We have a university antenna group that measures chip antennas at 75 to 110 GHz in a small anechoic room, and others have asked for the same bench. I expect about five a year, each to order. They need a machine that carries a receiver over a sphere round the antenna, plus the probe station that feeds it. The chip is up to 8 mm square and a probe with 150 µm pitch sits on its pads, so it can't move or be shaken during a sweep. The user lands the probe under a microscope, with at least 20 mm of adjustment along each axis, and then clears the view above the chip. Keep reflecting material away from the chip.

The horn should be at least 500 mm from the chip and reach the whole sphere, except where the chip's support is in the way. Allow 5 kg for the receiver. The two main motions run at 10°/s with less than 0.05° of play. The receiver also turns half a turn each way about its line of sight, at 25°/s. Nothing may drop or swing if the power fails. The WR-10 modules are the customer's: the receiver is 110 x 116 x 237 mm with M4 threads in its sides, and the transmitter is 90 x 230 x 97 mm and weighs 2.3 kg. Inside the foam pyramids there is 3.0 x 2.7 m of floor and 3.1 m of height, motion included. The floor is concrete, may be drilled, and takes 600 kg.

Parts and labour should stay under €60,000 a bench without the RF modules. We're a small machine and welding shop with two fitters. There is no money for moulds or patterns, and we can't grind gear teeth.

The designer's answer:

**The chip stays still, so the receiver travels**

Turning the chip would mean turning its probe, waveguide and transmitter too. The chip therefore sits at the centre of the sphere and three axes meet there: azimuth (vertical), elevation (horizontal) and polarisation (along the horn). At any azimuth the horn runs round an upright great circle, so half a turn of azimuth would cover the sphere if nothing stood in the way.

An arch with a carriage would do the same. It needs a true curved track of more than 1 m radius behind the receiver, which we cannot make without tooling. Two plain rotary joints need only round bearings.

The horn's mouth is 645 mm from the chip. The arm's outermost point, a cable loop, swings at 1,157 mm. With the chip at 1,600 mm it passes 2,757 mm at the top and 443 mm at the bottom, 193 mm over the absorber on the disc.

**Two structures that share only the floor**

On a common frame, every stop of the arm would reach the probe. The scanner and the station are therefore anchored separately. The station's deck floats on four air springs, and chip and probe both stand on it, so they move together. The microscope hangs from the station's frame instead, which keeps its shifting weight off the springs. The price is that the image drifts while the deck settles.

The probe moves on three bought micrometer slides of 26 mm travel. Motors would add cost for a job done once per chip.

**Foam under the antenna**

The chip rests on a nose of rigid PMI foam, permittivity 1.07, that reaches 65 mm in front of it and 75 mm behind. Nylon pins join it to an acetal cantilever, and the support's metal starts at the mount, 320 mm behind the chip. Vacuum at 0.8 bar in a 3 mm hole holds the chip with 7.1 mm² x 0.08 MPa = 0.57 N.

**An overhung column**

The column stands 805 mm from the azimuth axis. I estimate the column with its foot at 33 kg and the head at 25 kg, both at 0.8 m, and the arm with its receiver at 42 kg at 0.5 m. Together that is 67 kg m, or 660 N m. The scanner weighs about 250 kg, so its centre of mass lies at least 0.27 m out, beyond the line of the feet at 0.24 m. It would tip.

To balance it fully, a weight 0.4 m out under the disc would need 67 / 0.4 = 168 kg and bring the bench to about 620 kg, over the floor's limit. A smaller weight would stop the tipping but leave part of the moment. The floor may be drilled, so four M12 anchors through the 20 mm base plate do the job instead: the far pair pulls under 660 / 0.445 = 1.5 kN, and each holds several. One crossed-roller ring, 160 x 295 x 35 mm, takes the moment: 2 x 660 / 0.228 = 5.8 kN on its rollers, rated above 100.

**Elevation: a worm that holds the arm**

With the arm level, a 5 kg receiver at 0.91 m gives 44 N m, the cross leg 25, the parts at its two ends 44, and the beam and foam 10. A 13 kg steel bar in the arm's tail takes off 31, which leaves about 92 N m. Full balance would need 52 kg there, all of it on the column.

A direct-drive motor would have to hold 92 N m continuously and would let go without power. A 400 W servo with 5:1 gearhead and 68:1 worm gives 1.27 x 340 x 0.45 = 194 N m before gearhead losses; the axis is rated at 135. At that efficiency the worm's friction angle is about 5°, above its 4.2° lead angle, so it should lock. A spring brake, rated near the motor's 1.27 N m, backs it up against 92 / 340 = 0.27.

**Azimuth: belt, worm and spur pair**

The moving mass has about 67 kg m² with the arm level. Stopping from 10°/s within 0.4° takes 2.2 rad/s², or 147 N m for 0.08 s, against 250 at peak. The ratio is 2 x 45 x 5 = 450:1, so the motor turns at 750 rpm.

With tightly fitted shaft keys, play at the table is 0.03 mm at the worm wheel's 45 mm radius, divided by five, plus 0.04 mm at the gear's 180 mm: 0.02°. Elevation has 0.03 mm at 68 mm, 0.03°. Both worm sets are bought duplex sets, adjusted by shims. The azimuth worm box swings on a dowel to set the pinion.

The column and its head would meet the station's outer posts, which stand 786 mm from the axis. Travel is therefore -113° to +103°, with sensors 1.5° and rubber buffers 3.5° beyond.

The arm's tail swings at 440 mm round the elevation axis and dips beside the station. At -97° its inner face lies 561 mm from the azimuth axis and the deck's edge reaches 524 mm, which leaves 37 mm. The shorter outer post carries only a stop button and ends at 1,297 mm. Its top edge is then √(372² + 303²) = 480 mm from the elevation axis, 40 mm clear of the tail. At 1,460 mm it would stand at √(372² + 140²) = 397 mm, in the tail's way, and close a wedge of the sphere up to the zenith. Half a turn on, at +83°, the arm leans over the taller post at 40° above level. The laser there is 87 mm from the arm's centreline and the arm's half width is 50 mm, which again leaves 37 mm.

**How far the frame leans**

The column is 100 x 100 x 4 mm steel tube. The level arm's 92 N m moves it 0.17 mm sideways at the elevation axis; an 80 mm tube of the same wall would move twice as far. Twist in the 160 x 80 x 4 mm low beam, over the 715 mm from table to column, adds up to 0.24 mm. The total of 0.4 mm is about a seventh of the wavelength at 110 GHz. That changes amplitude by 0.4 / 645 = 0.06%, but phase work needs a correction table. The arm's own sag is still to be worked out.

**Made from bar, tube and plate**

At five a year, castings would need patterns. The column, low beam, saddle and station frame are sawn S235 tube and laser-cut plate, welded. The scanner's joint faces are machined and reamed after welding, because weld distortion would otherwise tilt the axes. The arm is 6061 tube to keep its moment down. Gear housings are milled from 6061 blocks, and hubs are turned from C45. We hob the spur pair and buy the worm sets, bearings, slides and polarisation stage. Flat absorber is cut and glued on.

**Cables through the axes**

A slip ring with a coaxial joint sits in the azimuth hub's 110 mm bore. Power, signal and coaxial cables go on through the beam and column to the head. A second slip ring and a coaxial joint feed the arm through the elevation hub's 40 mm bore, and a third coaxial joint serves polarisation. No cable winds up as the axes turn.

**Assembly and service**

The bare base plate is levelled and anchored first. Ring, worm box, hub, gear and beam follow, then the column. The head is built on its saddle and dropped onto the column; arm and receiver come next. Shims of 0.5 mm under the column bring the axes together before the dowel holes are reamed. The station is built alongside, and the probe goes on late. The head cover lifts off with the arm in place.

**Check against the brief**

- Horn distance: met, 645 mm against 500.
- Whole sphere outside the support's shadow: missed on both sides, even with the microscope swung aside. The shadow reaches 40° above level on one side of the station and 20° on the other. The 40° is set by the taller post and its laser and the 20° by the microscope's pivot, not by the chip's support: all three must come out of the arm's way. No wedge above it is closed: from -97° to +83° is 180° of azimuth, and at each angle the horn runs from level on the far side over the zenith down to the shadow, with at least 37 mm between arm and station.
- 5 kg receiver: met, 92 N m against 135.
- Speeds: met on the main axes, 750 and 567 rpm against the servos' 400 W / 1.27 N m = 3,000. The stepper's torque at 333 rpm is to be read off its curve.
- Play under 0.05°: met by setting, 0.02° and 0.03°; to be confirmed on each bench.
- Polarisation: ±180°, met. It has no output encoder.
- Power failure: elevation holds by its brake; azimuth lifts nothing, and its run-on is to be measured. Without air the deck sinks and the vacuum goes; a reserve tank isn't in the model yet. The polarisation stage has no brake, so its holding is to be tested.
- Probe adjustment: met, 26 mm along each axis. The lower half of the vertical stroke is usable only with the probe drawn back over its well in the foam.
- View above the chip: met; the microscope swings 92° aside.
- Undisturbed probe, low reflection: to be tested. The probe, its arm and the waveguide are metal and stay near the chip.
- Room: met. The arm sweeps a 1.18 m radius and the microscope swings out to 1.27 m on one side, so the bench needs about 2.6 x 2.5 m and 2.76 m of height, within 3.0 x 2.7 and 3.1 m.
- RF modules: both sizes fit as drawn; their screw positions are assumed, and the buyer must confirm them.
- Mass: about 450 kg estimated against 600, to be weighed.
- €60,000: not costed; parts and hours must be priced. Sawn and welded frames, bought worm sets and hand-set slides serve it.

design.py (build123d, millimetres) builds the pieces and their assembly, and ends with product, the parts list, where each made piece names the folder of its shop programs. Its other words: bodies: what moves as one, the first standing still; joins: how the copies of a body hold; joints: a tree, each at 0 in the pose drawn; stops: copies that meet at the end of a range; couples: gears, screws, belts and cables; cables: drawn only; order: each copy with the way it comes from, and how far; show: about six seconds of the product at work; stands: false if it is held, hung or bolted down; mounted: what a wall, door or bench holds; yearly: how many are made in a year; spec: the ratings, loads, sizes and flows of such a product; drives: what moves each axis; tools: tool points with their payload; unit: two parts of one bought reducer or screw. Part 1 of 5:

FILE: design.py
"""Probe-fed millimetre-wave antenna positioner: a three-axis spherical scanner beside its probe station."""
from functools import cache
from math import acos, asin, atan2, cos, degrees, hypot, pi, radians, sin, sqrt, tan

from build123d import *


UP, DOWN, RIGHT, LEFT, BACK, FRONT = (0, 0, 1), (0, 0, -1), (1, 0, 0), (-1, 0, 0), (0, 1, 0), (0, -1, 0)
CENTRE = [(0, 0)]


def polar(r, angle):
    return r * cos(radians(angle)), r * sin(radians(angle))


def bolt_circle(d, count, start=0):
    return [polar(d / 2, start + 360 * k / count) for k in range(count)]


def corners(a, b, about=(0, 0)):
    return [(about[0] + i * a, about[1] + j * b) for i in (-1, 1) for j in (-1, 1)]


def both_sides(*points):
    return [(side * a, b) for a, b in points for side in (-1, 1)]


# ---- Standard sizes: metric coarse threads, ISO 273 clearance holes, ISO 4762 and ISO 7380 heads
PITCH = {2.5: 0.45, 3: 0.5, 4: 0.7, 5: 0.8, 6: 1, 8: 1.25, 10: 1.5, 12: 1.75}
TAP_DRILL = {3: 2.5, 4: 3.3, 5: 4.2, 6: 5, 8: 6.8, 10: 8.5, 12: 10.2}
CLEAR = {2.5: 2.9, 3: 3.4, 4: 4.5, 5: 5.5, 6: 6.6, 8: 9, 10: 11, 12: 13.5}
HEAD = {2.5: 4.5, 3: 5.5, 4: 7, 5: 8.5, 6: 10, 8: 13, 10: 16, 12: 18}
BUTTON = {4: 7.6, 5: 9.5, 6: 10.5}
KEY_AF = {2.5: 2, 3: 2.5, 4: 3, 5: 4, 6: 5, 8: 6, 10: 8, 12: 10}
NUT = {6: (10, 5.2), 12: (18, 10.8)}  # ISO 4032
LEAD_IN, DOWEL_PIN = 0.5, (6, 18)  # the arm's locating pins, ISO 2338
PILOT_PLAY, WIDE_PLAY, BALL_PLAY, PRESS = 0.04, 0.1, 0.025, 0.012  # wide play for large milled pilots

# ---- Skeleton
CENTRE_Z = 1600  # the sphere's centre, where the three axes meet
COLUMN_Y, ARM_Y, LEG_Z = -805, -615, 730
AZIMUTH_RANGE = (-113, 103)  # the head is wider on one side, where it meets the station's post sooner
TRIP_AFTER, BUFFER_AFTER = 1.5, 3.5  # degrees past each end of the range; the scanner stops in 0.4, and on the buffer it still clears the post by 25 mm
# Keep-out: for each span of azimuth, the elevations at which the arm stays 30 mm clear of the station, with the microscope swung aside
ELEVATION_ZONES = [((AZIMUTH_RANGE[0], -97), (-8, 95)), ((-97, -85), (-8, 230)), ((-85, -25), (-20, 250)), ((-25, 25), (-180, 180)),
                   ((25, 80), (-230, 20)), ((80, 83), (-230, 13)), ((83, AZIMUTH_RANGE[1]), (-35, 13))]

# ---- Base, under the disc
BASE_D, BASE_T, BASE_Z, BASE_FLAT = 800, 20, 15, 385
BASE_TOP = BASE_Z + BASE_T
BASE_FEET, BASE_ANCHORS = bolt_circle(680, 4, 45), both_sides(polar(340, -37), polar(340, 37))  # the floor is drilled through the bare, levelled plate
ANCHOR_HOLE, FOOT_LUG = 14, (100, 34, 6)  # for M12 floor anchors; a station foot's lug: reach, width and thickness
BASE_WINDOWS, BASE_WINDOW_D = [polar(290, a) for a in (203, 245, 295, 337)], 120
CABLE_SLOT = (240, 24)
GUARD_T, GUARD_H, GUARD_ARC = 1.5, 125, 326
GEAR_COVER_D, GEAR_COVER_T, GEAR_COVER_LIFT, GEAR_COVER_SCREWS = 812, 3, 16, both_sides(*[polar(162, a) for a in (-52, 0, 52)])
GUARD_SCREWS = (-155, -78, 0, 78, 155)
PANEL_W, PANEL_T = 228, 4
PANEL_SCREWS = both_sides((85, BASE_T / 2))
SOCKETS, SOCKET_THREAD, SOCKET_L = [(x, 65) for x in (72, 36, 0, -36, -72)], (16, 1.5), 16
TRUNK_D, COAX_D, EARTH_LUG, BASE_EARTH = 7, 4.5, (15, 0, 2.5), (-345, -125)
DOG_R, DOG, DOG_H = 255, (30, 60), 86
STOP_R, STOP_D, STOP_H, BUFFER = 270, 40, 80, (30, 52, 50)
STOP_ANGLE = BUFFER_AFTER + degrees(asin((DOG[0] + BUFFER[1]) / 2 / STOP_R))
STOP_POSTS = [polar(STOP_R, end + side * STOP_ANGLE - 90) for side, end in zip((-1, 1), AZIMUTH_RANGE)]
SENSOR_R, SENSOR_SCREWS = 235, [(0, -13.5), (0, 13.5)]
TRIP_ANGLE = TRIP_AFTER + degrees(asin(DOG[0] / 2 / SENSOR_R))  # the dog's leading edge trips a sensor
BASE_SENSORS = [Rot(0, 0, angle - 90) * Pos(SENSOR_R, 0) for angle in (AZIMUTH_RANGE[0] - TRIP_ANGLE, 0, AZIMUTH_RANGE[1] + TRIP_ANGLE)]
READER, READER_SCREWS, READER_SINK, READER_RISER_H = (16, 36, 11), [(0, -12), (0, 12)], 2.5, 16
READER_X, READER_RISER_X, READER_ARM_T = 83.8, 200, 4
READER_NOTCH = (READER[1] + 4, READER_RISER_H - 1)  # width and floor
BOARD, BOARD_SCREWS, BOARD_HOLE, BOARD_LIFT, PLUG_H = (76, 56, 1.6), corners(33, 23), 3.2, 8, 7
BOARD_PLUGS = {"trunk": (0, -7), "sensor 1": (-11, 21), "sensor 2": (1, 21), "sensor 3": (13, 21), "read head": (-10, -21), "motor encoder": (6.5, -21), "stepper": (20.5, -21)}
BASE_BOARD = Pos(-160, 275) * Rot(0, 0, 180)
JOINT_SCREWS, JOINT_HOLE = [(17, 0), (0, 17), (0, -17)], 24  # coaxial rotary joint
JOINT_ROTOR_D, JOINT_FLATS, FORK_W, FORK_T, FORK_PLAY = 14, 11, 22, 3, 0.6
AZ_RING, AZ_RING_FLANGE, AZ_RING_SCREWS, AZ_RING_OUTLET = (80, 95), (104, 4), bolt_circle(92, 4, 45), (-20, 14)  # slip ring with the coaxial joint on its centreline
AZ_RING_ROTOR, AZ_RING_FLATS, AZ_RING_PLUGS, AZ_FORK_W, AZ_FORK_PLAY = (44, 106), 30, 116, 60, 0.2

# ---- Azimuth table on an RU228 crossed-roller ring
SLEW = (160, 295, 35)
SLEW_INNER, SLEW_OUTER = bolt_circle(184, 12, 15), bolt_circle(270, 12, 15)
SEAT_D, SEAT_BORE, SEAT_H, SEAT_LIP = 298, 240, 32, 3
SEAT_DOWELS, GEAR_DOWELS = bolt_circle(270, 2, 90), bolt_circle(184, 2, 90)
AZ_HUB_BORE, AZ_HUB_NECK, AZ_HUB_FLANGE, AZ_FORK_SCREWS = 110, (130, 12), (208, 5), [polar(68, a) for a in (-15, 15)]
SPUR_MODULE, GEAR_TEETH, PINION_TEETH, GEAR_T, PINION_T, SPUR_BACKLASH = 3, 120, 24, 20, 22, 0.02
TABLE_D, TABLE_T = 290, 18
TABLE_SCREWS, TABLE_DOWELS = corners(104, 70), both_sides((104, 0))
SLEW_Z = BASE_TOP + SEAT_H
GEAR_Z = SLEW_Z + SLEW[2] + AZ_HUB_FLANGE[1]
TABLE_TOP, AZ_HUB_TOP = GEAR_Z + GEAR_T + TABLE_T, GEAR_Z + GEAR_T + 8 - SLEW_Z

# ---- Worm sets of both main axes: one start, self-locking, ground and lapped to throated wheels, in 7905 angular-contact bearings
# They are duplex sets: 1 mm of shim, moved from one end of the worm to the other, takes up 0.02 mm of play. Both flanks are drawn with one lead
WORM_MODULE, WORM_PITCH_D, WORM_THREAD, WORM_RELIEF, WORM_PLAY = 2, 27, 32, (21.5, 12), 0.03
WORM_ANGLE = degrees(asin(WORM_MODULE / WORM_PITCH_D))
WORM_LEAD = pi * WORM_MODULE / cos(radians(WORM_ANGLE))
WORM_D, WORM_ROOT = WORM_PITCH_D + 2 * WORM_MODULE, WORM_PITCH_D - 2.5 * WORM_MODULE
WORM_GROOVE = WORM_LEAD / 2 - (WORM_PITCH_D - WORM_ROOT) * tan(radians(20))
WORM_BEARING, WORM_SHOULDER, WORM_EXIT, SHIM_T = (25, 42, 9), 30, 35, 2
WORM_JOURNAL = WORM_BEARING[0] + PRESS
WHEEL_T, WHEEL_RIM, AZ_WHEEL_TEETH, EL_WHEEL_TEETH = 18, 2.5, 45, 68  # the rim stands so far over the pitch circle
WHEEL_ASIDE = 5  # a throated wheel goes in beside its place, and is slid into mesh before its shaft is fitted
AZ_CENTRES, EL_CENTRES = (round((WORM_PITCH_D + count * WORM_LEAD / pi) / 2, 2) for count in (AZ_WHEEL_TEETH, EL_WHEEL_TEETH))
CAP_W, CAP_T, CAP_SPIGOT, CAP_SCREW = 52, 6, 9, 20

# ---- Azimuth worm box, about the pinion's axis on the base
PINION_Y = SPUR_MODULE * (GEAR_TEETH + PINION_TEETH) / 2
BOX_X, BOX_Y, BOX_H, BOX_ROOM, BOX_FLOOR, LID_T, LID_SPIGOT = 62, (-58, 100), 54, 106, 15, 16, 3
BOX_WORM = (AZ_CENTRES, BOX_H / 2)
BOX_BOLTS, BOX_BOLT_HOLE, LID_SCREWS = both_sides((50, -46), (55, 24)), 7, both_sides((55, -26), (30, 92))
BOX_PIVOT = [(40, 0)]  # the box swings on this dowel; a screw pushes the pinion into mesh before the bolts are tightened
MESH_BLOCK, MESH_BLOCK_XY, MESH_BLOCK_SCREWS, MESH_SCREW_L = (44, 16, 20), (-52, 114), both_sides((14, 0)), 30
WORM_SPAN = BOX_X - CAP_SPIGOT - WORM_BEARING[2]
SHAFT_BEARING, SHAFT_COLLAR, AZ_WHEEL_BORE, AZ_WHEEL_H, PINION_BORE = (20, 42, 12), 26.5, 22, 30, 18
SHAFT_SEAL, SHAFT_SEAT = (20, 30, 5), (SHAFT_BEARING[1] - PRESS, SHAFT_BEARING[2])
AZ_WHEEL_Z, PINION_Z = (BOX_H - WHEEL_T) / 2, BOX_H + LID_T + 1
SHAFT_KEY, WORM_KEY = (6, 6, 18, 3.5), (5, 5, 16, 3)  # DIN 6885: width, height, length, depth in the shaft
SHAFT_KEYS = [(AZ_WHEEL_BORE, AZ_WHEEL_Z + 16), (PINION_BORE, PINION_Z + 11)]
SERVO_W, SERVO_PILOT, SERVO_SHAFT, SERVO_SCREWS = 60, 50, 14, bolt_circle(70, 4, 45)  # 60 mm servo frame
MOTOR_OFFSET, MOTOR_PLATE_T, MOTOR_PLATE_SCREWS = (77, 8), 8, [(-26, -17), (-26, 17), (32, -9), (32, 13)]  # clear of the belt
BELT_GUARD, BELT_GUARD_MID, BELT_GUARD_SCREWS = (134, 72, 27), (30, 9.5), [(44, 2), (20, 32)]
BELT_PITCH, BELT_W, PULLEY_TEETH, PULLEY_X, PULLEY_L = 3, 9, (24, 48), 72, 20  # HTD 3M

# ---- Low beam, disc and column; a tube's section is width, height, wall and corner radius
LOW_BEAM, LOW_BEAM_Y = (80, 160, 4, 6), (-875, 190)  # under the disc
BEAM_Z = GEAR_Z + GEAR_T + GEAR_COVER_LIFT + GEAR_COVER_T  # 1 mm over the turntable: only the faced lugs bear
BEAM_TOP = BEAM_Z + LOW_BEAM[0]
BEAM_LUG, CABLE_HOLE, CABLE_PITCH = (40, 180, 12), 50, 12
BEAM_GROMMET = (CABLE_HOLE, LOW_BEAM[2])
DISC_D, DISC_T, DISC_FOAM, PLUG_D, BOSS_D, BOSS_H = 920, 8, 10, 140, 30, 6
DISC_SCREWS = both_sides((55, 150), (55, -150), (55, -410))
FOOT_W, FOOT_Y, PAD_T, FLANGE_T = 150, (-67, 305), 12, 10
FOOT_SCREWS, FOOT_DOWELS = both_sides((63, -40), (63, 55), (63, 240)), both_sides((63, 150))
FOOT_SHIM = (50, 13, 0.5)  # width, slot and thickness; chosen on site so that the axes meet, before the dowel holes are reamed
COLUMN, COLUMN_Z, COLUMN_TOP = (100, 100, 4, 6), BEAM_TOP + PAD_T + FOOT_SHIM[2] + FLANGE_T, 1466
COLUMN_L = COLUMN_TOP - COLUMN_Z - 1.5  # the head rests on the faced collar bars, clear of the sawn end
GUSSET, GUSSET_T, GUSSET_W, GUSSET_BACK = 212, 4, 88, 288
COLLAR, COLLAR_SCREWS, COLLAR_LEAD_IN = (120, 94, 15), (12, 47, 82), 2
COLLAR_SHIM_T = 0.5  # the saddle drops on with this play a side, which a shim then fills
SADDLE_GAP = COLLAR[0] + 2 * COLLAR_SHIM_T
SADDLE_T, SADDLE_SIDE_T, SADDLE_L = 12, 10, COLUMN[0] + 2 * COLLAR[2]
SADDLE_SCREWS, SADDLE_DOWELS = corners(35, 35), both_sides((35, 0))
SADDLE_SIDE_SCREWS = both_sides(*[((COLUMN[0] + COLLAR[2]) / 2, z) for z in COLLAR_SCREWS])
FOAM_T, FOAM_SEAM, COLUMN_FOAM_Z = 10, 2, (700, COLUMN_TOP - COLLAR[1])
COLUMN_TILE = (COLUMN_FOAM_Z[1] - COLUMN_FOAM_Z[0]) / 2

# ---- Head, about the elevation axis: y up, z toward the rear from the housing's front face
HOUSING_X, HOUSING_Y, HOUSING_L = 88, (COLUMN_TOP + SADDLE_T - CENTRE_Z, 112), 110
HOUSING_ROOM, HOUSING_BORE, RING_SEAT = (150, 48), 86, 4
HEAD_WORM = (EL_CENTRES, 76)
EL_SPAN = HOUSING_X - CAP_SPIGOT - WORM_BEARING[2]
WORM_SLEEVE, WORM_SOCKET, GREASE_X = 24, 25, EL_SPAN - 7
DUCT_D, DUCT_Y, DUCT_Z, DUCT_PITCH, DUCT_ASIDE = 36, -70, 40, 8, 6
RING = (80, 165, 22)  # RU124 crossed-roller ring
RING_INNER, RING_OUTER = bolt_circle(97, 10, 18), bolt_circle(148, 10)
HUB_D, HUB_FLANGE_Z, HUB_PILOT, HUB_BORE, HUB_STEM, HUB_END = 148, (-34, -19), 70, 40, 50, 195
EL_WHEEL_BORE, EL_WHEEL_H, EL_WHEEL_Z = 55, 30, HEAD_WORM[1] - WHEEL_T / 2
EL_WHEEL_PINS, EL_WHEEL_SCREWS = bolt_circle(67, 2), [point for k, point in enumerate(bolt_circle(67, 10)) if k % 5]
ARM_SCREWS, ARM_DOWELS = corners(58, 27), both_sides((64, 0))
ADAPTER_T, ADAPTER_SCREWS, GEARHEAD_PILOT, GEARHEAD_SCREWS = 10, [(-41, 0), (-21, -41), (21, -41)], 40, bolt_circle(52, 4, 45)
ADAPTER_SPIGOT, GEARHEAD_INPUT, GEARHEAD_KEY_Z = 6, (45, 70), -30
HEAD_X, HEAD_Y, BACK_PLATE_T = (-103, 205), (-92, 260), 10
BACK_Z = HOUSING_L + BACK_PLATE_T
BACK_SCREWS, BACK_DOWELS, BACK_WINDOW, HUB_SEAL = both_sides((76, -66), (76, 35), (50, 104)), both_sides((76, -48)), (125, -30), (EL_WHEEL_BORE, 70, 8)
HEAD_SENSORS = [Rot(0, 0, a) * Pos(66, 0) for a in (0, 180)]  # index marks: this axis has no mechanical end
HEAD_READER, HEAD_BOARD, HEAD_EARTH = Rot(0, 0, 90) * Pos(48.8, 0), Pos(132, 60), (108, 200)
ENCODER_Z, CAM_Z, CAM_D, CAM_BORE, CAM_T, CAM_FLAG, SLIP_RING_L = 122, 145, 70, HUB_STEM + 0.15, 8, 71, 40
EL_FORK_SCREWS, PILLARS, PILLAR_L, BRIDGE_T = bolt_circle(58, 2), both_sides((30, 85)), 95, 4
COVER_T, COVER_R, HEAD_COVER_L = 2, 2, 176
COVER_LUG, COVER_LUG_L, COVER_LUGS = (12, 12), 20, [(-70, 252), (95, 252), (-95, 160)]
FLOOR_LUGS, FLOOR_SCREWS = [(-95, -45), (197, -45)], [(x, BACK_Z - BACK_PLATE_T / 2) for x in (110, 190)]
REAR_X, REAR_Y, REAR_L = (-85, 185), (-77, 123), 126
RAIL, RAIL_L, RAIL_SCREWS, RAIL_SIDE_SCREWS = (32, 15), 228, (-100, 0, 100), (-60, 60)
HEAD_W, HEAD_H, HEAD_MID = HEAD_X[1] - HEAD_X[0], HEAD_Y[1] - HEAD_Y[0], (sum(HEAD_X) / 2, sum(HEAD_Y) / 2)
REAR_W, REAR_H, REAR_MID = REAR_X[1] - REAR_X[0], REAR_Y[1] - REAR_Y[0], (sum(REAR_X) / 2, sum(REAR_Y) / 2)
RAILS = [(REAR_X[0] - RAIL[1] / 2, REAR_MID[1]), (REAR_X[1] + RAIL[1] / 2, REAR_MID[1])]
RAIL_BOLTS = [(x, y + along) for x, y in RAILS for along in RAIL_SCREWS]

# ---- Swing arm
ARM, ARM_TOP, ARM_CAP, CAP_FOAM = (80, 80, 4), 2010, (104, 96, 6), 20
HUB_PLATE, HUB_PLATE_CORNER, SPACER_L = (160, 380, 12), 35, 49
WEIGHT, WEIGHT_L, WEIGHT_SCREWS, ARM_CAP_SCREWS = (70, 70), 340, (50, 160), both_sides((20, 0))  # in the tail
LEG, LEG_Y, LEG_EXIT = (120, 120, 4), (-680, -100), -220
LEG_TOP = LEG_Z + LEG[0] / 2
CORNER_FLANGE, CORNER_PLUG, CORNER_BORE, CORNER_SCREW_X, CORNER_SCREW_Z = (112, 96, 8), 50, 36, 48, 45
CORNER_PINS = both_sides((26, 20))  # on the far side
ARM_Z = LEG_TOP + CORNER_FLANGE[2]
LEG_GROMMET = (25, LEG[2])
ROW, ROW_PINS, NUT_BAR, NUT_BAR_L = (-26, 0, 26), (-40, 40), (8, 14), 96  # the pins locate each joint and keep its nut bar in the tube
ARM_FOAM_Z, ARM_SEAM_Z, HUB_PAD, LEG_FOAM, LEG_SIDE_FOAM = 865, 1195, (120, 165, 20), 15, 6
LEG_SEAM, LEG_SEAM_Y = 15, -520  # the seam under the leg's top absorber stands open from here outward
CHEEK_Y, CHEEK_T = -118, 6
CHEEK = [(-32, 60), (-32, -40), (-54, -62), (-54, -190), (-36, -245), (40, -245), (40, 60)]
SHELF_Z, SHELF_T, SHELF_SCREWS, SHELF_PINS = 509, 12, (-132, -102), (-146, -88)

# ---- Polarisation stage and receiver
STAGE_W, STAGE_H, STAGE_TABLE, STAGE_BORE = 84, 30, (67, 14), 26
STAGE_SCREWS, STAGE_TABLE_SCREWS, STAGE_MOTOR = corners(35, 35), bolt_circle(50, 4, 45), (26, -75, 22)
STAGE_PINS = both_sides((34, 0))
STEPPER_W, STEPPER_L, STEPPER_SCREWS = 42, 45, corners(15.5, 15.5)  # NEMA 17
STAGE_Z = SHELF_Z + SHELF_T
CRADLE_Z, CRADLE_W, CRADLE_T, CRADLE_LIP = STAGE_Z + STAGE_H + STAGE_TABLE[1], 80, 10, (5, 16)
CRADLE_BORE, CRADLE_SPIGOT, CRADLE_FLOOR = 22, 6, 3  # the receiver's lead leaves by a channel over this floor
RECEIVER, RECEIVER_NECK, RECEIVER_SCREWS, COLLAR_FOAM = (110, 116, 237), (90, 38), both_sides((25, 9)), 20
RECEIVER_Z, RECEIVER_SMA = CRADLE_Z + CRADLE_T, (-RECEIVER[0] / 2 - 12, 0, 40)  # the socket looks down, on the far side
RECEIVER_PORT, HORN_L = RECEIVER[2] + RECEIVER_NECK[1] + 22, 83
WAVEGUIDE, WG_FLANGE, WG_SCREWS = (2.54, 1.27), (19.05, 4), bolt_circle(14.29, 4, 45)

# ---- Probe station
STATION_Y, LEG_PITCH, STATION_LEG, STATION_LEG_Z, END_T = 940, 800, (100, 100, 3, 6), (27, 1318), 12
STATION_LEGS = corners(LEG_PITCH / 2, LEG_PITCH / 2, (0, STATION_Y))
FRAME_HALF = (LEG_PITCH + STATION_LEG[0]) / 2
FRAME_FRONT, FRAME_REAR = STATION_Y - FRAME_HALF, STATION_Y + FRAME_HALF
FRAME_RAIL, RAIL_LEVELS, FRONT_LEVELS = (60, 60, 2, 4), (180, 685, 1255), (180, 1080, 1255)
RAIL_OUT = FRAME_HALF - FRAME_RAIL[0] / 2
POST, POST_X, SHORT_POST_TOP, TALL_POST_TOP = (60, 60, 3, 4), 615, 1285, 1846  # the short post ends under the path of the arm's tail
TIE, TIE_LEVELS, POLE, POLE_X, POLE_TOP = (25, 50, 2, 3), (180, 1255), (30, 30, 3, 3), 505, 1690
POLE_Y = FRAME_REAR - 18
FRONT_PANEL, FRONT_SEAM_Z, SKIRT_Z, SIDE_PANEL, PANEL_FOAM = (940, 600), 515, 20, (830, 600), 20
POST_TILES, POST_FOAM_Z = (213, 315), 746
ISOLATOR_D, ISOLATOR_H = 90, 40
DECK_W, DECK_Y, DECK_T, DECK_NOTCH, DECK_PATCH, DECK_PATCH_X = 940, (410, 1390), 6, (300, 120), (225, 64), 350
DECK_Z = STATION_LEG_Z[1] + END_T + ISOLATOR_H
BEARER, DECK_RIM, DECK_REAR_RIM, DECK_RIBS = (60, 100, 2.5, 4), (30, 60, 2, 3), (8, 60), (545, 900)
DECK_TOP = DECK_Z + BEARER[0] + DECK_T
DECK_PORT, DECK_GROMMET, DECK_PANEL_Z = (0, 1290), (32, DECK_T), DECK_Z + 35  # for the station's cables
DECK_L, DECK_MID = DECK_Y[1] - DECK_Y[0], sum(DECK_Y) / 2
DECK_GRID = [(25 * i, 950 + 25 * j) for i in range(-6, 7) for j in range(6)]  # M6 on 25 mm, behind the platen only
PLATEN = [(80, 330), (245, 540), (245, 875), (-245, 875), (-245, 540), (-80, 330)]
PLATEN_Y, PLATEN_T, PLATEN_LIFT, PLATEN_PILLARS = 600, 20, 44, both_sides((200, 575), (200, 850))
PLATEN_TOP = DECK_TOP + PLATEN_LIFT + PLATEN_T
VALVE_Z, VALVE_SCREWS, VALVE_RAIL = 1262, both_sides((22, 0)), (*FRAME_RAIL[:2], 4, 6)
VALVE_X, AIR_OUTLETS = (197, -308, 132), bolt_circle(9, 4, 90)  # one valve for the front pair of springs and one for each rear spring; the last outlet is the ejector's
MONITOR, MONITOR_Z, VESA, VESA_PLATE = (540, 325, 35), 1635, corners(50, 50), (120, 120, 5)  # VESA 100
BUTTON_BOX, BUTTON_Z, BUTTON_SCREWS = (40, 64, 26), 1150, [(0, -25), (0, 25)]  # a stop button on a far face of each post

# ---- Feed slides, transmit module and chuck
SLIDE_W, SLIDE_H, SLIDE_TRAVEL, MICROMETER = 120, 36, 26, (-45, 26)
SLIDE_BASE_SCREWS, SLIDE_TABLE_SCREWS = corners(48, 30), corners(30, 48)
STACK, RISER_H, RISER_SCREWS = (160, 745), 70, corners(25, 48)
FEED_T, LIFT_Y, LIFT_Z, EDGE_SCREWS = 12, 658, 1632, (-48, 0, 48)  # the probe lands at the middle of all three strokes
STACK_TOP = PLATEN_TOP + RISER_H + 2 * SLIDE_H
CARRIER_Y = LIFT_Y - SLIDE_H - FEED_T
TX, TX_Y, TX_Z, TX_SCREWS = (90, 230, 97), 493, 1588, corners(30, 90)
GUIDE_Z, GUIDE_Y = 1650, (98, 318)
PROBE_ARM, PROBE_ARM_X, PROBE_ARM_Y, PROBE_ARM_Z = (10, 25), -11, (68, 344, 376), 1635  # thickness and depth; on the waveguide's far side
PROBE_SCREWS, PROBE_ARM_SCREWS = [(75, GUIDE_Z), (86, GUIDE_Z)], [(PROBE_ARM_X - PROBE_ARM[0] / 2, y) for y in (351, 369)]
PLATEN_FOAM, PLATEN_FOAM_AT = (290, 60), (50, 485)
CHIP, CHUCK_W, CHUCK_R, CHUCK_Y = (8, 8, 0.6), 40, 9, 165
CHUCK = [(-65, -48), (-65, 0), (28, 0), (52, 21), (290, 21), (290, -122), (312, -130), (395, -130), (395, -178), (300, -178),
         (280, -186), (210, -135), (200, -88), (133, -52)]  # from the chip's seat
CHUCK_SCREWS, MOUNT, MOUNT_Y, MOUNT_SCREWS = [(342, -160), (378, -146)], (25, 130, 60), 385, (-25, 45)
CHUCK_DOWELS = [(332, -141), (382, -167)]  # they carry the overhang and bring the chip back to the sphere's centre
NOSE_Y, NOSE_PINS, NOSE_PIN = 75, (-8, -34), (8, 40, 15)  # where the foam ends; a nylon pin's diameter, and its length in the nose and in the chuck
VACUUM_D, VACUUM_Z, HOSE_D, PROBE_WELL, PROBE_WELL_Y = 3, -22, 4, (16, 15), 15  # a probe that is run down behind the chip dips into the well
EJECTOR, EJECTOR_XY, EJECTOR_SCREWS = (20, 70, 22), (-150, 600), [(0, -22), (0, 22)]  # on the platen's far side
CHUCK_Z, MOUNT_X = CENTRE_Z - CHIP[2], (CHUCK_W + MOUNT[0]) / 2

# ---- Microscope boom
BOOM, BOOM_Z, BOOM_ROOT, ELBOW = (50, 50, 3, 4), 1785, (595, 566), (-100, 1105)
BOOM_ANGLE = degrees(atan2(ELBOW[1] - BOOM_ROOT[1], ELBOW[0] - BOOM_ROOT[0]))
PIVOT_W, PIVOT_H, PIVOT_D, BUSH = 60, 60, 25, (30, 20, 38, 2.5)
SWING, PIVOT_PLAY = (0, 92), 0.3  # on its first stop the microscope is back over the chip
QUADRANT_R, QUADRANT_T, QUADRANT_X, QUADRANT_SCREWS = 110, 3, 20, [(27, y) for y in (-76, -40, 40, 76)]
SWING_STOP_D, SWING_PEG, SWING_SLOT, SWING_WASHER = 25, (13, 2.5), 14, (8.4, 24, 2)  # the peg runs in the quadrant's slot
BOOM_L = hypot(ELBOW[0] - BOOM_ROOT[0], ELBOW[1] - BOOM_ROOT[1]) - PIVOT_W / 2
ROOT_PLATE, ROOT_Z, ROOT_SCREWS, ROOT_KNOB = (84, 170, 8), 1745, [(-18, -65), (18, -65), (0, 75)], (24, 35)
PIN_FLANGE, PIN_SCREWS, PIN_WASHER = (62, 8), bolt_circle(48, 4, 45), (44, 6)
BAR, BAR_Z, BAR_Y, REACH = (40, 40, 4, 5), 1680, (-25, 1215), (-5, 150)
GUIDE_RAIL, GUIDE_RAIL_Y, GUIDE_RAIL_SCREWS, GUIDE_RAIL_SINK = (15, 340, 15), 1030, [(0, 60 * k - 150) for k in range(6)], 5.3  # size 15 profile rail
CARRIAGE, CARRIAGES, CARRIAGE_SCREWS = (34, 61, 28), [(0, -55), (0, 55)], corners(13, 13)
SLEEVE, SLEEVE_PLAY, SLEEVE_Z, REACH_CLAMP_Z = (68, 172), 2, BAR_Z, BAR_Z + 10
PIN_Z = BOOM_Z - PIVOT_H / 2 - BUSH[3] - PIVOT_PLAY - PIN_FLANGE[1]
BAR_STOPS = (ELBOW[1] - (SLEEVE[1] + HEAD[4]) / 2 - REACH[1], ELBOW[1] + (SLEEVE[1] + HEAD[4]) / 2 - REACH[0])
LAMP, LAMP_Y, LAMP_SUPPLY, LAMP_SUPPLY_Y = (72, 140, 76), 250, (72, 110, 86), 415
BAR_PORT_Y, BAR_GROMMET = 520, (20, BAR[2])  # the illuminator's lead enters the bar
LAMP_SCREWS = [y + side * (size[1] / 2 + 8) for size, y in ((LAMP, LAMP_Y), (LAMP_SUPPLY, LAMP_SUPPLY_Y)) for side in (-1, 1)]
BAR_TOP, FOCUS_SCREWS, FOCUS_RANGE, SCOPE_Z = BAR_Z + BAR[0] / 2, [(-8, -12), (-8, 12)], (-5, 25), 1780
CROSS_SLIDE, CROSS_RANGE, FOCUS_STOP_Z = (44, 44, 9), (-5, 5), (67, 73)
YOKE, YOKE_PIVOT, YOKE_SCREWS = (62, 50, 66), 44, [(0, -15), (0, 15)]
LASER_TURN = degrees(atan2(FRAME_FRONT, POST_X)) - 90
LASER_TILT = degrees(atan2(TALL_POST_TOP + END_T + YOKE_PIVOT - CENTRE_Z, hypot(POST_X, FRAME_FRONT)))


# ======== Features that many pieces share
LOW = (Align.CENTER, Align.CENTER, Align.MIN)
HIGH = (Align.CENTER, Align.CENTER, Align.MAX)
ACROSS = {UP: RIGHT, DOWN: RIGHT, RIGHT: BACK, LEFT: FRONT, FRONT: RIGHT, BACK: LEFT}


def on(way, x=0, y=0, z=0):
    """A place on a face that looks that way; on upright faces its own y points up."""
    return Plane((x, y, z), ACROSS[way], way).location


def spots(points, level, way=UP):
    """Places on the face at that level, each given by its two other coordinates."""
    axis = [abs(v) for v in way].index(1)
    return [on(way, *point[:axis], level, *point[axis:]) for point in points]


def carried(places, points):
    """A hole pattern, repeated at each place."""
    return [tuple((place * Pos(*point)).position)[:2] for place in places for point in points]


def block(x, y, z, mode=Mode.ADD):
    """A box; each size is a pair of limits, or a width about the origin."""
    limits = [v if isinstance(v, tuple) else (-v / 2, v / 2) for v in (x, y, z)]
    with Locations(tuple(sum(v) / 2 for v in limits)):
        Box(*(high - low for low, high in limits), mode=mode)


def rod(d, low, high, at=Location(), mode=Mode.ADD):
    with Locations(at * Pos(0, 0, low)):
        Cylinder(d / 2, high - low, align=LOW, mode=mode)


def drill(places, d, depth):
    with Locations(*places):
        Cylinder(d / 2, depth, align=HIGH, mode=Mode.SUBTRACT)


def tap(places, m, depth):
    """Blind threads, with the tap drill's run-out under them."""
    drill(places, m, depth)
    drill(places, TAP_DRILL[m], depth + 3 * PITCH[m])


def cone(places, d, mouth):
    with Locations(*places):
        Cone(d / 2, mouth / 2, (mouth - d) / 2, align=HIGH, mode=Mode.SUBTRACT)


def seat(places, d, depth):
    """Bores that fit, with a lead-in."""
    drill(places, d, depth)
    cone(places, d, d + 2 * LEAD_IN)


def counterbore(places, m, depth):
    drill(places, CLEAR[m], depth)
    drill(places, HEAD[m] + 1, m + 0.5)


def countersink(places, m, depth):
    drill(places, CLEAR[m], depth)
    cone(places, CLEAR[m], 2.24 * m)


def outline(points, r=0):
    with BuildSketch() as sketch:
        with BuildLine():
            Polyline(*points, close=True)
        make_face()
        if r:
            fillet(sketch.vertices(), r)
    return sketch.sketch


def section(w, h, wall=0, r=0):
    with BuildSketch() as sketch:
        RectangleRounded(w, h, r) if r else Rectangle(w, h)
        if wall and r > wall:
            RectangleRounded(w - 2 * wall, h - 2 * wall, r - wall, mode=Mode.SUBTRACT)
        elif wall:
            Rectangle(w - 2 * wall, h - 2 * wall, mode=Mode.SUBTRACT)
    return sketch.sketch


def oblong(length, width):
    with BuildSketch() as sketch:
        SlotOverall(length, width)
    return sketch.sketch


def hexagon(across):
    return outline(bolt_circle(across / cos(pi / 6), 6))


def prism(sketch, height, at=Location(), mode=Mode.ADD):
    extrude(at * sketch, height, dir=Plane(at).z_dir, mode=mode)


def plate(w, h, t, r=2, about=(0, 0)):
    prism(section(w, h, r=r), t, Pos(*about))


def stock(axis, sizes, low, high):
    """A length of bar or tube; its width lies along the next axis."""
    prism(section(*sizes), high - low, {"X": Plane.YZ, "Y": Plane.ZX, "Z": Plane.XY}[axis].offset(low).location)


def steps_profile(start, steps, side, edge):
    """One side of a turned section, with every standing corner chamfered."""
    points = []
    for k, (d, end) in enumerate(steps):
        r = d / 2
        before = k == 0 or side * (d - steps[k - 1][0]) > 2.5 * edge
        after = k == len(steps) - 1 or side * (d - steps[k + 1][0]) > 2.5 * edge
        points += [(r - side * edge, start), (r, start + edge)] if before and edge else [(r, start)]
        points += [(r, end - edge), (r - side * edge, end)] if after and edge else [(r, end)]
        start = end
    return points


def turned(start, steps, bore=0, edge=LEAD_IN, at=Location()):
    """A body of revolution from z = start; steps are (diameter, z where it ends)."""
    end = steps[-1][1]
    inside = steps_profile(start, [(bore, end)], -1, edge) if bore else [(0, start), (0, end)]
    half = outline(steps_profile(start, steps, 1, edge) + inside[::-1])
    revolve(at * Plane.XZ.location * half, Axis.Z.located(at))


def teeth(module, count, backlash):
    """The outline of a 20 degree involute gear, with a tooth on +x."""
    pitch = module * count / 2
    base, tip, root = pitch * cos(radians(20)), pitch + module, pitch - 1.25 * module

    def half(r):
        roll = [tan(a) - a for a in (radians(20), acos(min(base / r, 1)))]
        return degrees(pi / 2 / count - backlash / 2 / pitch + roll[0] - roll[1])

    flank, step = (max(root, base), pitch, tip), 360 / count
    with BuildLine() as tooth:
        for side in (-1, 1):
            ThreePointArc(*[polar(r, side * half(r)) for r in flank])
            if base > root:
                Line(polar(root, side * half(root)), polar(base, side * half(base)))
        Line(polar(tip, -half(tip)), polar(tip, half(tip)))
        Line(polar(root, half(root)), polar(root, step - half(root)))
    return Face(Wire([edge.rotate(Axis.Z, k * step) for k in range(count) for edge in tooth.edges()]))


def key_place(d, z, key):
    return on(RIGHT, d / 2 - key[3], 0, z) * Rot(0, 0, 90)


def keyseat(d, z, key):
    prism(oblong(key[2], key[0]), key[1], key_place(d, z, key), Mode.SUBTRACT)


def keyway_top(d, key):
    return d / 2 - key[3] + key[1] + 0.3


def keyway(d, key, end, start=0):
    block((0, keyway_top(d, key)), key[0], (start, end), Mode.SUBTRACT)


def channel(width, depth):
    """The section of a sheet with both edges folded up."""
    with BuildSketch() as sketch:
        for inset, mode in ((0, Mode.ADD), (COVER_T, Mode.SUBTRACT)):
            x = width / 2 - inset
            with BuildLine():
                FilletPolyline((-x, depth), (-x, inset), (x, inset), (x, depth), radius=COVER_R + COVER_T - inset)
                Line((x, depth), (-x, depth))
            make_face(mode=mode)
    return sketch.sketch


def tray(w, h, depth):
    """A sheet with four edges folded up, relieved at the corners."""
    bend, gap = COVER_R + COVER_T, COVER_T + 0.3
    for turn, (a, b) in ((0, (w, h)), (90, (h, w))):
        extrude(Rot(0, 0, turn) * (Plane.XZ * channel(a, depth)), b / 2 - bend - 1, both=True)
        for side in (-1, 1):
            with Locations(Rot(0, 0, turn) * Pos(side * (a - COVER_T) / 2, 0, bend + COVER_T)):
                Box(COVER_T, b - 2 * gap, depth - bend - COVER_T, align=LOW)


def hood(w, h, depth):
    """A tray that is open toward -y."""
    with BuildPart(mode=Mode.PRIVATE) as longer:
        tray(w, 2 * h, depth)
    add(Pos(0, -h / 2) * longer.part)
    block(w, (-2 * h, -h / 2), (0, depth), Mode.SUBTRACT)


def tile(w, h, t=FOAM_T):
    """Flat absorber."""
    with BuildPart() as p:
        Box(w, h, t, align=LOW)
    return p.part


def length_of(axis, sizes, length):
    with BuildPart() as p:
        stock(axis, sizes, -length / 2, length / 2)
    return p.part


# ======== Base and azimuth drive
@cache
def make_base_plate():
    with BuildPart() as p:
        rod(BASE_D - 6, 0, BASE_T)
        with Locations(*[Rot(0, 0, a) * Pos(BASE_D / 2 - 4.05, 0) for a in GUARD_SCREWS]):  # pads for the guard
            Box(8, 12, BASE_T, align=LOW)
        block((-BASE_D, -BASE_FLAT), BASE_D, (0, BASE_T), Mode.SUBTRACT)
        prism(oblong(sum(CABLE_SLOT), CABLE_SLOT[1]), BASE_T, Pos(-CABLE_SLOT[0] / 2, 0), Mode.SUBTRACT)
        box = [Pos(0, PINION_Y)]
        small = carried(BASE_SENSORS, SENSOR_SCREWS) + carried([Pos(READER_RISER_X, 0)], READER_SCREWS) + carried([BASE_BOARD], BOARD_SCREWS)
        for points, d in ((BASE_WINDOWS, BASE_WINDOW_D), (BASE_FEET + STOP_POSTS, 12), (BASE_ANCHORS, ANCHOR_HOLE), (SLEW_OUTER, 10),
                          (carried(box, BOX_BOLTS + carried([Pos(*MESH_BLOCK_XY)], MESH_BLOCK_SCREWS)), 6)):
            drill(spots(points, BASE_T), d, BASE_T)
        seat(spots(SEAT_DOWELS + carried(box, BOX_PIVOT), BASE_T), 8, 12)
        tap(spots(small, BASE_T), 3, 10)
        tap(spots(AZ_RING_SCREWS, BASE_T), 4, 10)
        tap(spots([BASE_EARTH], BASE_T), 4, 8)
        tap([Rot(0, 0, a) * on(RIGHT, BASE_D / 2, 0, BASE_T / 2) for a in GUARD_SCREWS] + spots(PANEL_SCREWS, -BASE_FLAT, LEFT), 5, 12)
    return p.part


@cache
def make_drive_guard():
    with BuildPart() as p:
        with BuildSketch(Plane.XZ.rotated((0, 0, -GUARD_ARC / 2))):
            with Locations((BASE_D / 2, 0)):
                Rectangle(GUARD_T, GUARD_H, align=Align.MIN)
        revolve(axis=Axis.Z, revolution_arc=GUARD_ARC)
        drill([Rot(0, 0, a) * on(RIGHT, BASE_D / 2 + GUARD_T + 1, 0, BASE_T / 2) for a in GUARD_SCREWS], CLEAR[6], GUARD_T + 2)
    return p.part


@cache
def make_gear_cover():
    """One of two halves, which draw out sideways. They turn with the low beam and shut the guard's top all round, to 3 mm."""
    with BuildPart() as p:
        turned(0, [(GEAR_COVER_D, GEAR_COVER_T)], TABLE_D + 12, edge=0)
        block((-GEAR_COVER_D, 0.5), 2 * GEAR_COVER_D, (0, GEAR_COVER_T), Mode.SUBTRACT)
        prism(section(DOG[0] + 16, DOG[1] + 16, r=3), GEAR_COVER_T, Pos(0, -DOG_R), Mode.SUBTRACT)
        drill(spots(GEAR_COVER_SCREWS, GEAR_COVER_T), CLEAR[5], GEAR_COVER_T)
    return p.part


@cache
def make_socket_panel():
    with BuildPart() as p:
        plate(PANEL_W, GUARD_H, PANEL_T, about=(0, GUARD_H / 2))
        drill(spots(PANEL_SCREWS, PANEL_T), CLEAR[5], PANEL_T)
        drill(spots(SOCKETS, PANEL_T), SOCKET_THREAD[0], PANEL_T)
    return p.part


@cache
def make_stop_post():
    with BuildPart() as p:
        turned(0, [(STOP_D, STOP_H - BUFFER[2]), (BUFFER[0], STOP_H)], CLEAR[12])
    return p.part


@cache
def make_reader_riser():
    with BuildPart() as p:
        stock("Y", (READER_RISER_H, READER[0]), -READER[1] / 2, READER[1] / 2)
        drill(spots(READER_SCREWS, READER_RISER_H / 2), CLEAR[3], READER_RISER_H)
    return p.part


@cache
def make_reader_arm():
    """It reaches through the housing, so that the read head is set and drawn out from outside."""
    reach = READER_RISER_X - READER_X
    with BuildPart() as p:
        plate(reach + READER[0], READER[1], READER_ARM_T, about=(reach / 2, 0))
        drill(spots(READER_SCREWS, READER_ARM_T), 3, READER_ARM_T)
        for _, y in READER_SCREWS:
            prism(oblong(6, CLEAR[3]), READER_ARM_T, Pos(reach, y), Mode.SUBTRACT)
    return p.part


@cache
def make_azimuth_housing():
    with BuildPart() as p:
        turned(0, [(SEAT_D, SEAT_H + SEAT_LIP)], SEAT_BORE, edge=0.3)
        seat(spots(CENTRE, SEAT_H + SEAT_LIP), SLEW[1] + 2 * WIDE_PLAY, SEAT_LIP)
        drill(spots(SLEW_OUTER, SEAT_H), CLEAR[10], SEAT_H)
        seat(spots(SEAT_DOWELS, 0, DOWN), 8, SEAT_H)
        block((0, SEAT_D), READER_NOTCH[0], (READER_NOTCH[1], SEAT_H + SEAT_LIP), Mode.SUBTRACT)
    return p.part


@cache
def make_azimuth_hub():
    flange = SLEW[2] + AZ_HUB_FLANGE[1]
    with BuildPart() as p:
        turned(-AZ_HUB_NECK[1], [(AZ_HUB_NECK[0] - PILOT_PLAY, 0), (SLEW[0] - PILOT_PLAY, SLEW[2]), (AZ_HUB_FLANGE[0], flange),
                                 (SLEW[0] - WIDE_PLAY, AZ_HUB_TOP)], AZ_HUB_BORE)
        drill(spots(SLEW_INNER, flange), CLEAR[10], AZ_HUB_FLANGE[1])
        drill(spots(GEAR_DOWELS, flange), 8, AZ_HUB_FLANGE[1])
        tap(spots(AZ_FORK_SCREWS, AZ_HUB_TOP), 3, 8)
    return p.part


@cache
def make_azimuth_fork():
    """It turns the slip ring's rotor loosely, by its flats."""
    with BuildPart() as p:
        plate(88, AZ_FORK_W, FORK_T, 4, (28, 0))
        prism(section(AZ_RING_ROTOR[0] + 2, AZ_RING_FLATS + AZ_FORK_PLAY, r=2), FORK_T, mode=Mode.SUBTRACT)
        drill(spots(AZ_FORK_SCREWS, FORK_T), CLEAR[3], FORK_T)
    return p.part


@cache
def make_azimuth_gear():
    with BuildPart() as p:
        prism(teeth(SPUR_MODULE, GEAR_TEETH, SPUR_BACKLASH), GEAR_T)
        seat(spots(CENTRE, GEAR_T), SLEW[0], GEAR_T)
        drill(spots(SLEW_INNER, GEAR_T), CLEAR[10], GEAR_T)
        drill(spots(GEAR_DOWELS, GEAR_T), 8, GEAR_T)
        tap(spots(GEAR_COVER_SCREWS, GEAR_T), 5, 10)
    return p.part


@cache
def make_turntable():
    with BuildPart() as p:
        turned(0, [(TABLE_D, TABLE_T)], SLEW[0])
        counterbore(spots(SLEW_INNER, TABLE_T), 10, TABLE_T)
        drill(spots(TABLE_SCREWS, TABLE_T), 10, TABLE_T)
        seat(spots(GEAR_DOWELS + TABLE_DOWELS, TABLE_T), 8, TABLE_T)
    return p.part


def worm_bore(half, axis):
    """The seats of a worm's bearings, entered from -x, with the threads for its cap."""
    seat(spots([axis], -half, LEFT), WORM_BEARING[1], half + WORM_SPAN + WORM_BEARING[2] + SHIM_T)
    seat(spots([axis], half, RIGHT), WORM_EXIT, half - WORM_SPAN)
    tap(spots(corners(CAP_SCREW, CAP_SCREW, axis), -half, LEFT), 4, 12)


@cache
def make_worm_box():
    with BuildPart() as p:
        plate(2 * BOX_X, BOX_Y[1] - BOX_Y[0], BOX_H, 4, (0, sum(BOX_Y) / 2))
        seat(spots(CENTRE, BOX_H), BOX_ROOM, BOX_H - BOX_FLOOR)
        seat(spots(CENTRE, BOX_FLOOR), *SHAFT_SEAT)
        drill(spots(CENTRE, BOX_FLOOR), 34, SHAFT_BEARING[2] + 1)
        worm_bore(BOX_X, BOX_WORM)
        drill(spots(BOX_BOLTS, BOX_H), BOX_BOLT_HOLE, BOX_H)
        tap(spots(LID_SCREWS, BOX_H), 5, 12)
        tap(spots(carried([Pos(*BOX_WORM)], MOTOR_PLATE_SCREWS), BOX_X, RIGHT), 5, 10)
        seat(spots(BOX_PIVOT, 0, DOWN), 8, 10.5)
    return p.part


@cache
def make_worm_box_lid():
    with BuildPart() as p:
        plate(2 * BOX_X, BOX_Y[1] - BOX_Y[0], LID_T, 4, (0, sum(BOX_Y) / 2))
        turned(-LID_SPIGOT, [(BOX_ROOM - WIDE_PLAY, 1)])
        seat(spots(CENTRE, -LID_SPIGOT, DOWN), SHAFT_BEARING[1], SHAFT_BEARING[2] + 0.3)  # the floating bearing
        seat(spots(CENTRE, LID_T), SHAFT_SEAL[1], LID_T)
        counterbore(spots(BOX_BOLTS, LID_T), 6, LID_T)
        drill(spots(BOX_BOLTS, LID_T), BOX_BOLT_HOLE, LID_T)
        counterbore(spots(LID_SCREWS, LID_T), 5, LID_T)
    return p.part


@cache
def make_mesh_block():
    length, w, h = MESH_BLOCK
    with BuildPart() as p:
        stock("X", (w, h), -length / 2, length / 2)
        drill(spots(MESH_BLOCK_SCREWS, h / 2), CLEAR[6], h)
        drill(spots(CENTRE, w / 2, BACK), 6, w)
    return p.part


@cache
def make_worm_cap():
    """Its spigot preloads the worm's pair of bearings through a laminated shim, which is peeled at assembly."""
    with BuildPart() as p:
        plate(CAP_W, CAP_W, CAP_T, 4)
        turned(SHIM_T - CAP_SPIGOT, [(WORM_BEARING[1] - PILOT_PLAY, 1)])
        drill(spots(CENTRE, SHIM_T - CAP_SPIGOT, DOWN), WORM_EXIT, 3)
        drill(spots(corners(CAP_SCREW, CAP_SCREW), CAP_T), CLEAR[4], CAP_T)
    return p.part


def worm(span, drive_end, phase):
    """A worm between its two journals; span is from its middle to the bearing under the cap, phase the share of a lead that brings it into mesh."""
    half, relief = WORM_THREAD / 2, WORM_THREAD / 2 + WORM_RELIEF[1]
    turned(-span - WORM_BEARING[2], [(WORM_JOURNAL, -span), (WORM_SHOULDER, -relief), (WORM_RELIEF[0], -half), (WORM_D, half),
                                     (WORM_RELIEF[0], relief), (WORM_SHOULDER, WORM_SPAN), *drive_end])
    top = WORM_D / 2 + 0.3
    wide = WORM_GROOVE / 2 + (top - WORM_ROOT / 2) * tan(radians(20))
    groove = outline([(WORM_ROOT / 2, -WORM_GROOVE / 2), (top, -wide), (top, wide), (WORM_ROOT / 2, WORM_GROOVE / 2)])
    with BuildLine() as path:
        Helix(WORM_LEAD, WORM_LEAD, WORM_PITCH_D / 2)
    turn = sweep(Plane.XZ * groove, path.line, is_frenet=True, mode=Mode.PRIVATE)
    for k in range(-4, 3):
        add(Pos(0, 0, (k + phase) * WORM_LEAD) * turn, mode=Mode.SUBTRACT)


@cache
def make_azimuth_worm():
    with BuildPart() as p:
        worm(WORM_SPAN, [(WORM_JOURNAL, PULLEY_X), (SERVO_SHAFT - 0.02, PULLEY_X + PULLEY_L)], 9 / 16)
        keyseat(SERVO_SHAFT, PULLEY_X + PULLEY_L / 2, WORM_KEY)
    return p.part


def wheel_flank(pitch, z, side, r):
    """The point at radius r of the flank that the worm generates, in the wheel's plane at height z."""
    low, high = pitch - 3 * WORM_MODULE, pitch + 2 * WORM_MODULE
    for _ in range(30):
        out = (low + high) / 2
        across = pitch + WORM_PITCH_D / 2 - out
        radius = hypot(across, z)
        half = WORM_LEAD / 4 - WORM_PLAY / 2 + (radius - WORM_PITCH_D / 2) * tan(radians(20))
        along = side * half + WORM_LEAD / 2 / pi * atan2(z, across)
        slope = -side * tan(radians(20)) * across / radius + WORM_LEAD / 2 / pi * z / radius**2
        contact = (pitch - out) / slope
        low, high = (out, high) if hypot(out, contact) < r or pitch - out > pitch * slope**2 / (1 + slope**2) else (low, out)
    return (*polar(r, degrees(atan2(contact, out) + (along - contact) / pitch)), z)


def wheel_section(count, z):
    """A worm wheel's outline at height z from its middle, with a tooth on +x."""
    pitch, step = count * WORM_LEAD / 2 / pi, 360 / count
    root, throat = (pitch + WORM_PITCH_D / 2 - sqrt((d / 2 + WORM_MODULE / 4)**2 - z**2) for d in (WORM_D, WORM_ROOT))
    tip = min(throat + 0.3, pitch + WHEEL_RIM + 0.3)
    left, right = ([Vector(wheel_flank(pitch, z, side, r)) for r in (root, (root + tip) / 2, tip)] for side in (-1, 1))
    tooth = [Edge.make_three_point_arc(*left), Edge.make_line(left[2], right[2]), Edge.make_three_point_arc(*right[::-1]),
             Edge.make_line(right[0], left[0].rotate(Axis.Z, step))]
    return Wire([edge.rotate(Axis.Z, k * step) for k in range(count) for edge in tooth])


def worm_wheel(count, hub, bore):
    pitch = count * WORM_LEAD / 2 / pi
    add(Pos(0, 0, WHEEL_T / 2) * Solid.make_loft([wheel_section(count, k * WHEEL_T / 4) for k in range(-2, 3)]))
    with BuildSketch(Plane.XZ.rotated((0, 0, 180 / count))) as throat:
        with Locations((pitch + WORM_PITCH_D / 2, WHEEL_T / 2)):
            Rectangle(WORM_PITCH_D - 2 * WHEEL_RIM, 2 * WHEEL_T)
            Circle(WORM_PITCH_D / 2 - WORM_MODULE)
    revolve(throat.sketch, Axis.Z, mode=Mode.SUBTRACT)
    turned(WHEEL_T - 1, hub)
    seat(spots(CENTRE, 0, DOWN) + spots(CENTRE, hub[-1][1]), bore, hub[-1][1])


AZ_WHEEL_HUB, EL_WHEEL_HUB = [(40, AZ_WHEEL_H)], [(80, EL_WHEEL_H)]

@cache
def make_azimuth_wheel():
    with BuildPart() as p:
        worm_wheel(AZ_WHEEL_TEETH, AZ_WHEEL_HUB, AZ_WHEEL_BORE)
        keyway(AZ_WHEEL_BORE, SHAFT_KEY, AZ_WHEEL_H)
    return p.part


@cache
def make_wheel_spacer():
    with BuildPart() as p:
        turned(0, [(SHAFT_COLLAR, 3)], AZ_WHEEL_BORE + 0.1, edge=0.3)
    return p.part


@cache
def make_pinion_shaft():
    end = PINION_Z + PINION_T - 0.5
    with BuildPart() as p:
        turned(BOX_FLOOR - SHAFT_BEARING[2], [(SHAFT_BEARING[0] + PRESS, BOX_FLOOR + 0.5), (AZ_WHEEL_BORE - 0.02, AZ_WHEEL_Z + AZ_WHEEL_H), (SHAFT_COLLAR, BOX_H - LID_SPIGOT),
                                              (SHAFT_BEARING[0] + PRESS, PINION_Z), (PINION_BORE - 0.02, end)], edge=0.3)
        for d, z in SHAFT_KEYS:
            keyseat(d, z, SHAFT_KEY)
        tap(spots(CENTRE, end), 6, 14)
    return p.part


@cache
def make_pinion():
    with BuildPart() as p:
        prism(teeth(SPUR_MODULE, PINION_TEETH, SPUR_BACKLASH), PINION_T)
        seat(spots(CENTRE, 0, DOWN), PINION_BORE, PINION_T)
        keyway(PINION_BORE, SHAFT_KEY, PINION_T)
    return p.part


@cache
def make_pinion_retainer():
    with BuildPart() as p:
        turned(0, [(30, 3)], CLEAR[6], edge=0)
    return p.part


@cache
def make_motor_plate():
    """It slides on its slots to tension the belt."""
    with BuildPart() as p:
        plate(150, 66, MOTOR_PLATE_T, 4, (38, 6.5))
        drill(spots(CENTRE, MOTOR_PLATE_T), 32, MOTOR_PLATE_T)
        seat(spots([MOTOR_OFFSET], 0, DOWN), SERVO_PILOT, MOTOR_PLATE_T)
        drill(spots(carried([Pos(*MOTOR_OFFSET)], SERVO_SCREWS), MOTOR_PLATE_T), 5, MOTOR_PLATE_T)
        drill(spots(BELT_GUARD_SCREWS, MOTOR_PLATE_T), 4, MOTOR_PLATE_T)
        for point in MOTOR_PLATE_SCREWS:
            prism(oblong(10, 6), MOTOR_PLATE_T, Pos(*point), Mode.SUBTRACT)
    return p.part


@cache
def make_belt_guard():
    with BuildPart() as p:
        hood(*BELT_GUARD)
        drill(spots([(BELT_GUARD_MID[0] - x, y - BELT_GUARD_MID[1]) for x, y in BELT_GUARD_SCREWS], COVER_T), CLEAR[4], COVER_T)
    return p.part


# ======== Low beam, disc and column
@cache
def make_low_beam():
    with BuildPart() as p:
        stock("Y", LOW_BEAM, *LOW_BEAM_Y)
        drill(spots(CENTRE, LOW_BEAM[0] / 2), CABLE_HOLE, LOW_BEAM[0])
        drill(spots([(0, COLUMN_Y)], LOW_BEAM[0] / 2), CABLE_HOLE, LOW_BEAM[2])
        drill(spots(DISC_SCREWS, LOW_BEAM[0] / 2), 8, LOW_BEAM[2])  # tapped in line with the bosses
    return p.part


LUG_X = (LOW_BEAM[1] + BEAM_LUG[0]) / 2


@cache
def make_beam_lug():
    with BuildPart() as p:
        plate(*BEAM_LUG)
        drill(spots([(x - LUG_X, y) for x, y in TABLE_SCREWS if x > 0], BEAM_LUG[2]), CLEAR[10], BEAM_LUG[2])
        drill(spots([(x - LUG_X, y) for x, y in TABLE_DOWELS if x > 0], BEAM_LUG[2]), 8, BEAM_LUG[2])
    return p.part


@cache
def make_stop_dog():
    return length_of("Z", DOG, DOG_H)


@cache
def make_disc_boss():
    with BuildPart() as p:
        turned(0, [(BOSS_D, BOSS_H)], 8, edge=0)
    return p.part


def foot_plate(t, screw_hole):
    with BuildPart() as p:
        plate(FOOT_W, FOOT_Y[1] - FOOT_Y[0], t, 5, (0, sum(FOOT_Y) / 2))
        for points, d in ((CENTRE, CABLE_HOLE), (FOOT_SCREWS, screw_hole), (FOOT_DOWELS, 8)):
            drill(spots(points, t), d, t)
    return p.part


@cache
def make_column_pad():
    return foot_plate(PAD_T, 10)


@cache
def make_column_flange():
    return foot_plate(FLANGE_T, CLEAR[10])


@cache
def make_column():
    return length_of("Z", COLUMN, COLUMN_L)


@cache
def make_gusset_cheek():
    with BuildPart() as p:
        prism(outline([(8, 0), (GUSSET, 0), (0, GUSSET), (0, 8)]), GUSSET_T)
    return p.part


@cache
def make_gusset_back():
    with BuildPart() as p:
        plate(GUSSET_W - 2 * GUSSET_T, GUSSET_BACK, GUSSET_T, 0)
    return p.part


@cache
def make_collar_bar():
    w, h, t = COLLAR
    with BuildPart() as p:
        stock("Z", (w, t), 0, h)
        chamfer(p.edges().filter_by(Axis.Y).group_by(Axis.Z)[-1], COLLAR_LEAD_IN)
        for way in (LEFT, RIGHT):
            tap(spots([(0, z) for z in COLLAR_SCREWS], way[0] * w / 2, way), 6, 12)
    return p.part


@cache
def make_saddle_plate():
    with BuildPart() as p:
        plate(SADDLE_GAP + 2 * SADDLE_SIDE_T, SADDLE_L, SADDLE_T, 0)
        for points, d in (([(0, HOUSING_L / 2 - DUCT_Z)], DUCT_D), (SADDLE_SCREWS, CLEAR[8]), (SADDLE_DOWELS, 8)):
            drill(spots(points, SADDLE_T), d, SADDLE_T)
    return p.part


def saddle_cheek(t):
    with BuildPart() as p:
        plate(SADDLE_L, COLLAR[1], t, 0, (0, COLLAR[1] / 2))
        drill(spots(SADDLE_SIDE_SCREWS, t), 7, t)  # ISO 273 coarse, between two weldments
    return p.part


@cache
def make_saddle_side():
    return saddle_cheek(SADDLE_SIDE_T)


@cache
def make_collar_shim():
    return saddle_cheek(COLLAR_SHIM_T)


@cache
def make_disc():
    with BuildPart() as p:
        turned(0, [(DISC_D, DISC_T)], PLUG_D - 40, edge=0)
        countersink(spots(DISC_SCREWS, DISC_T), 8, DISC_T)
    return p.part
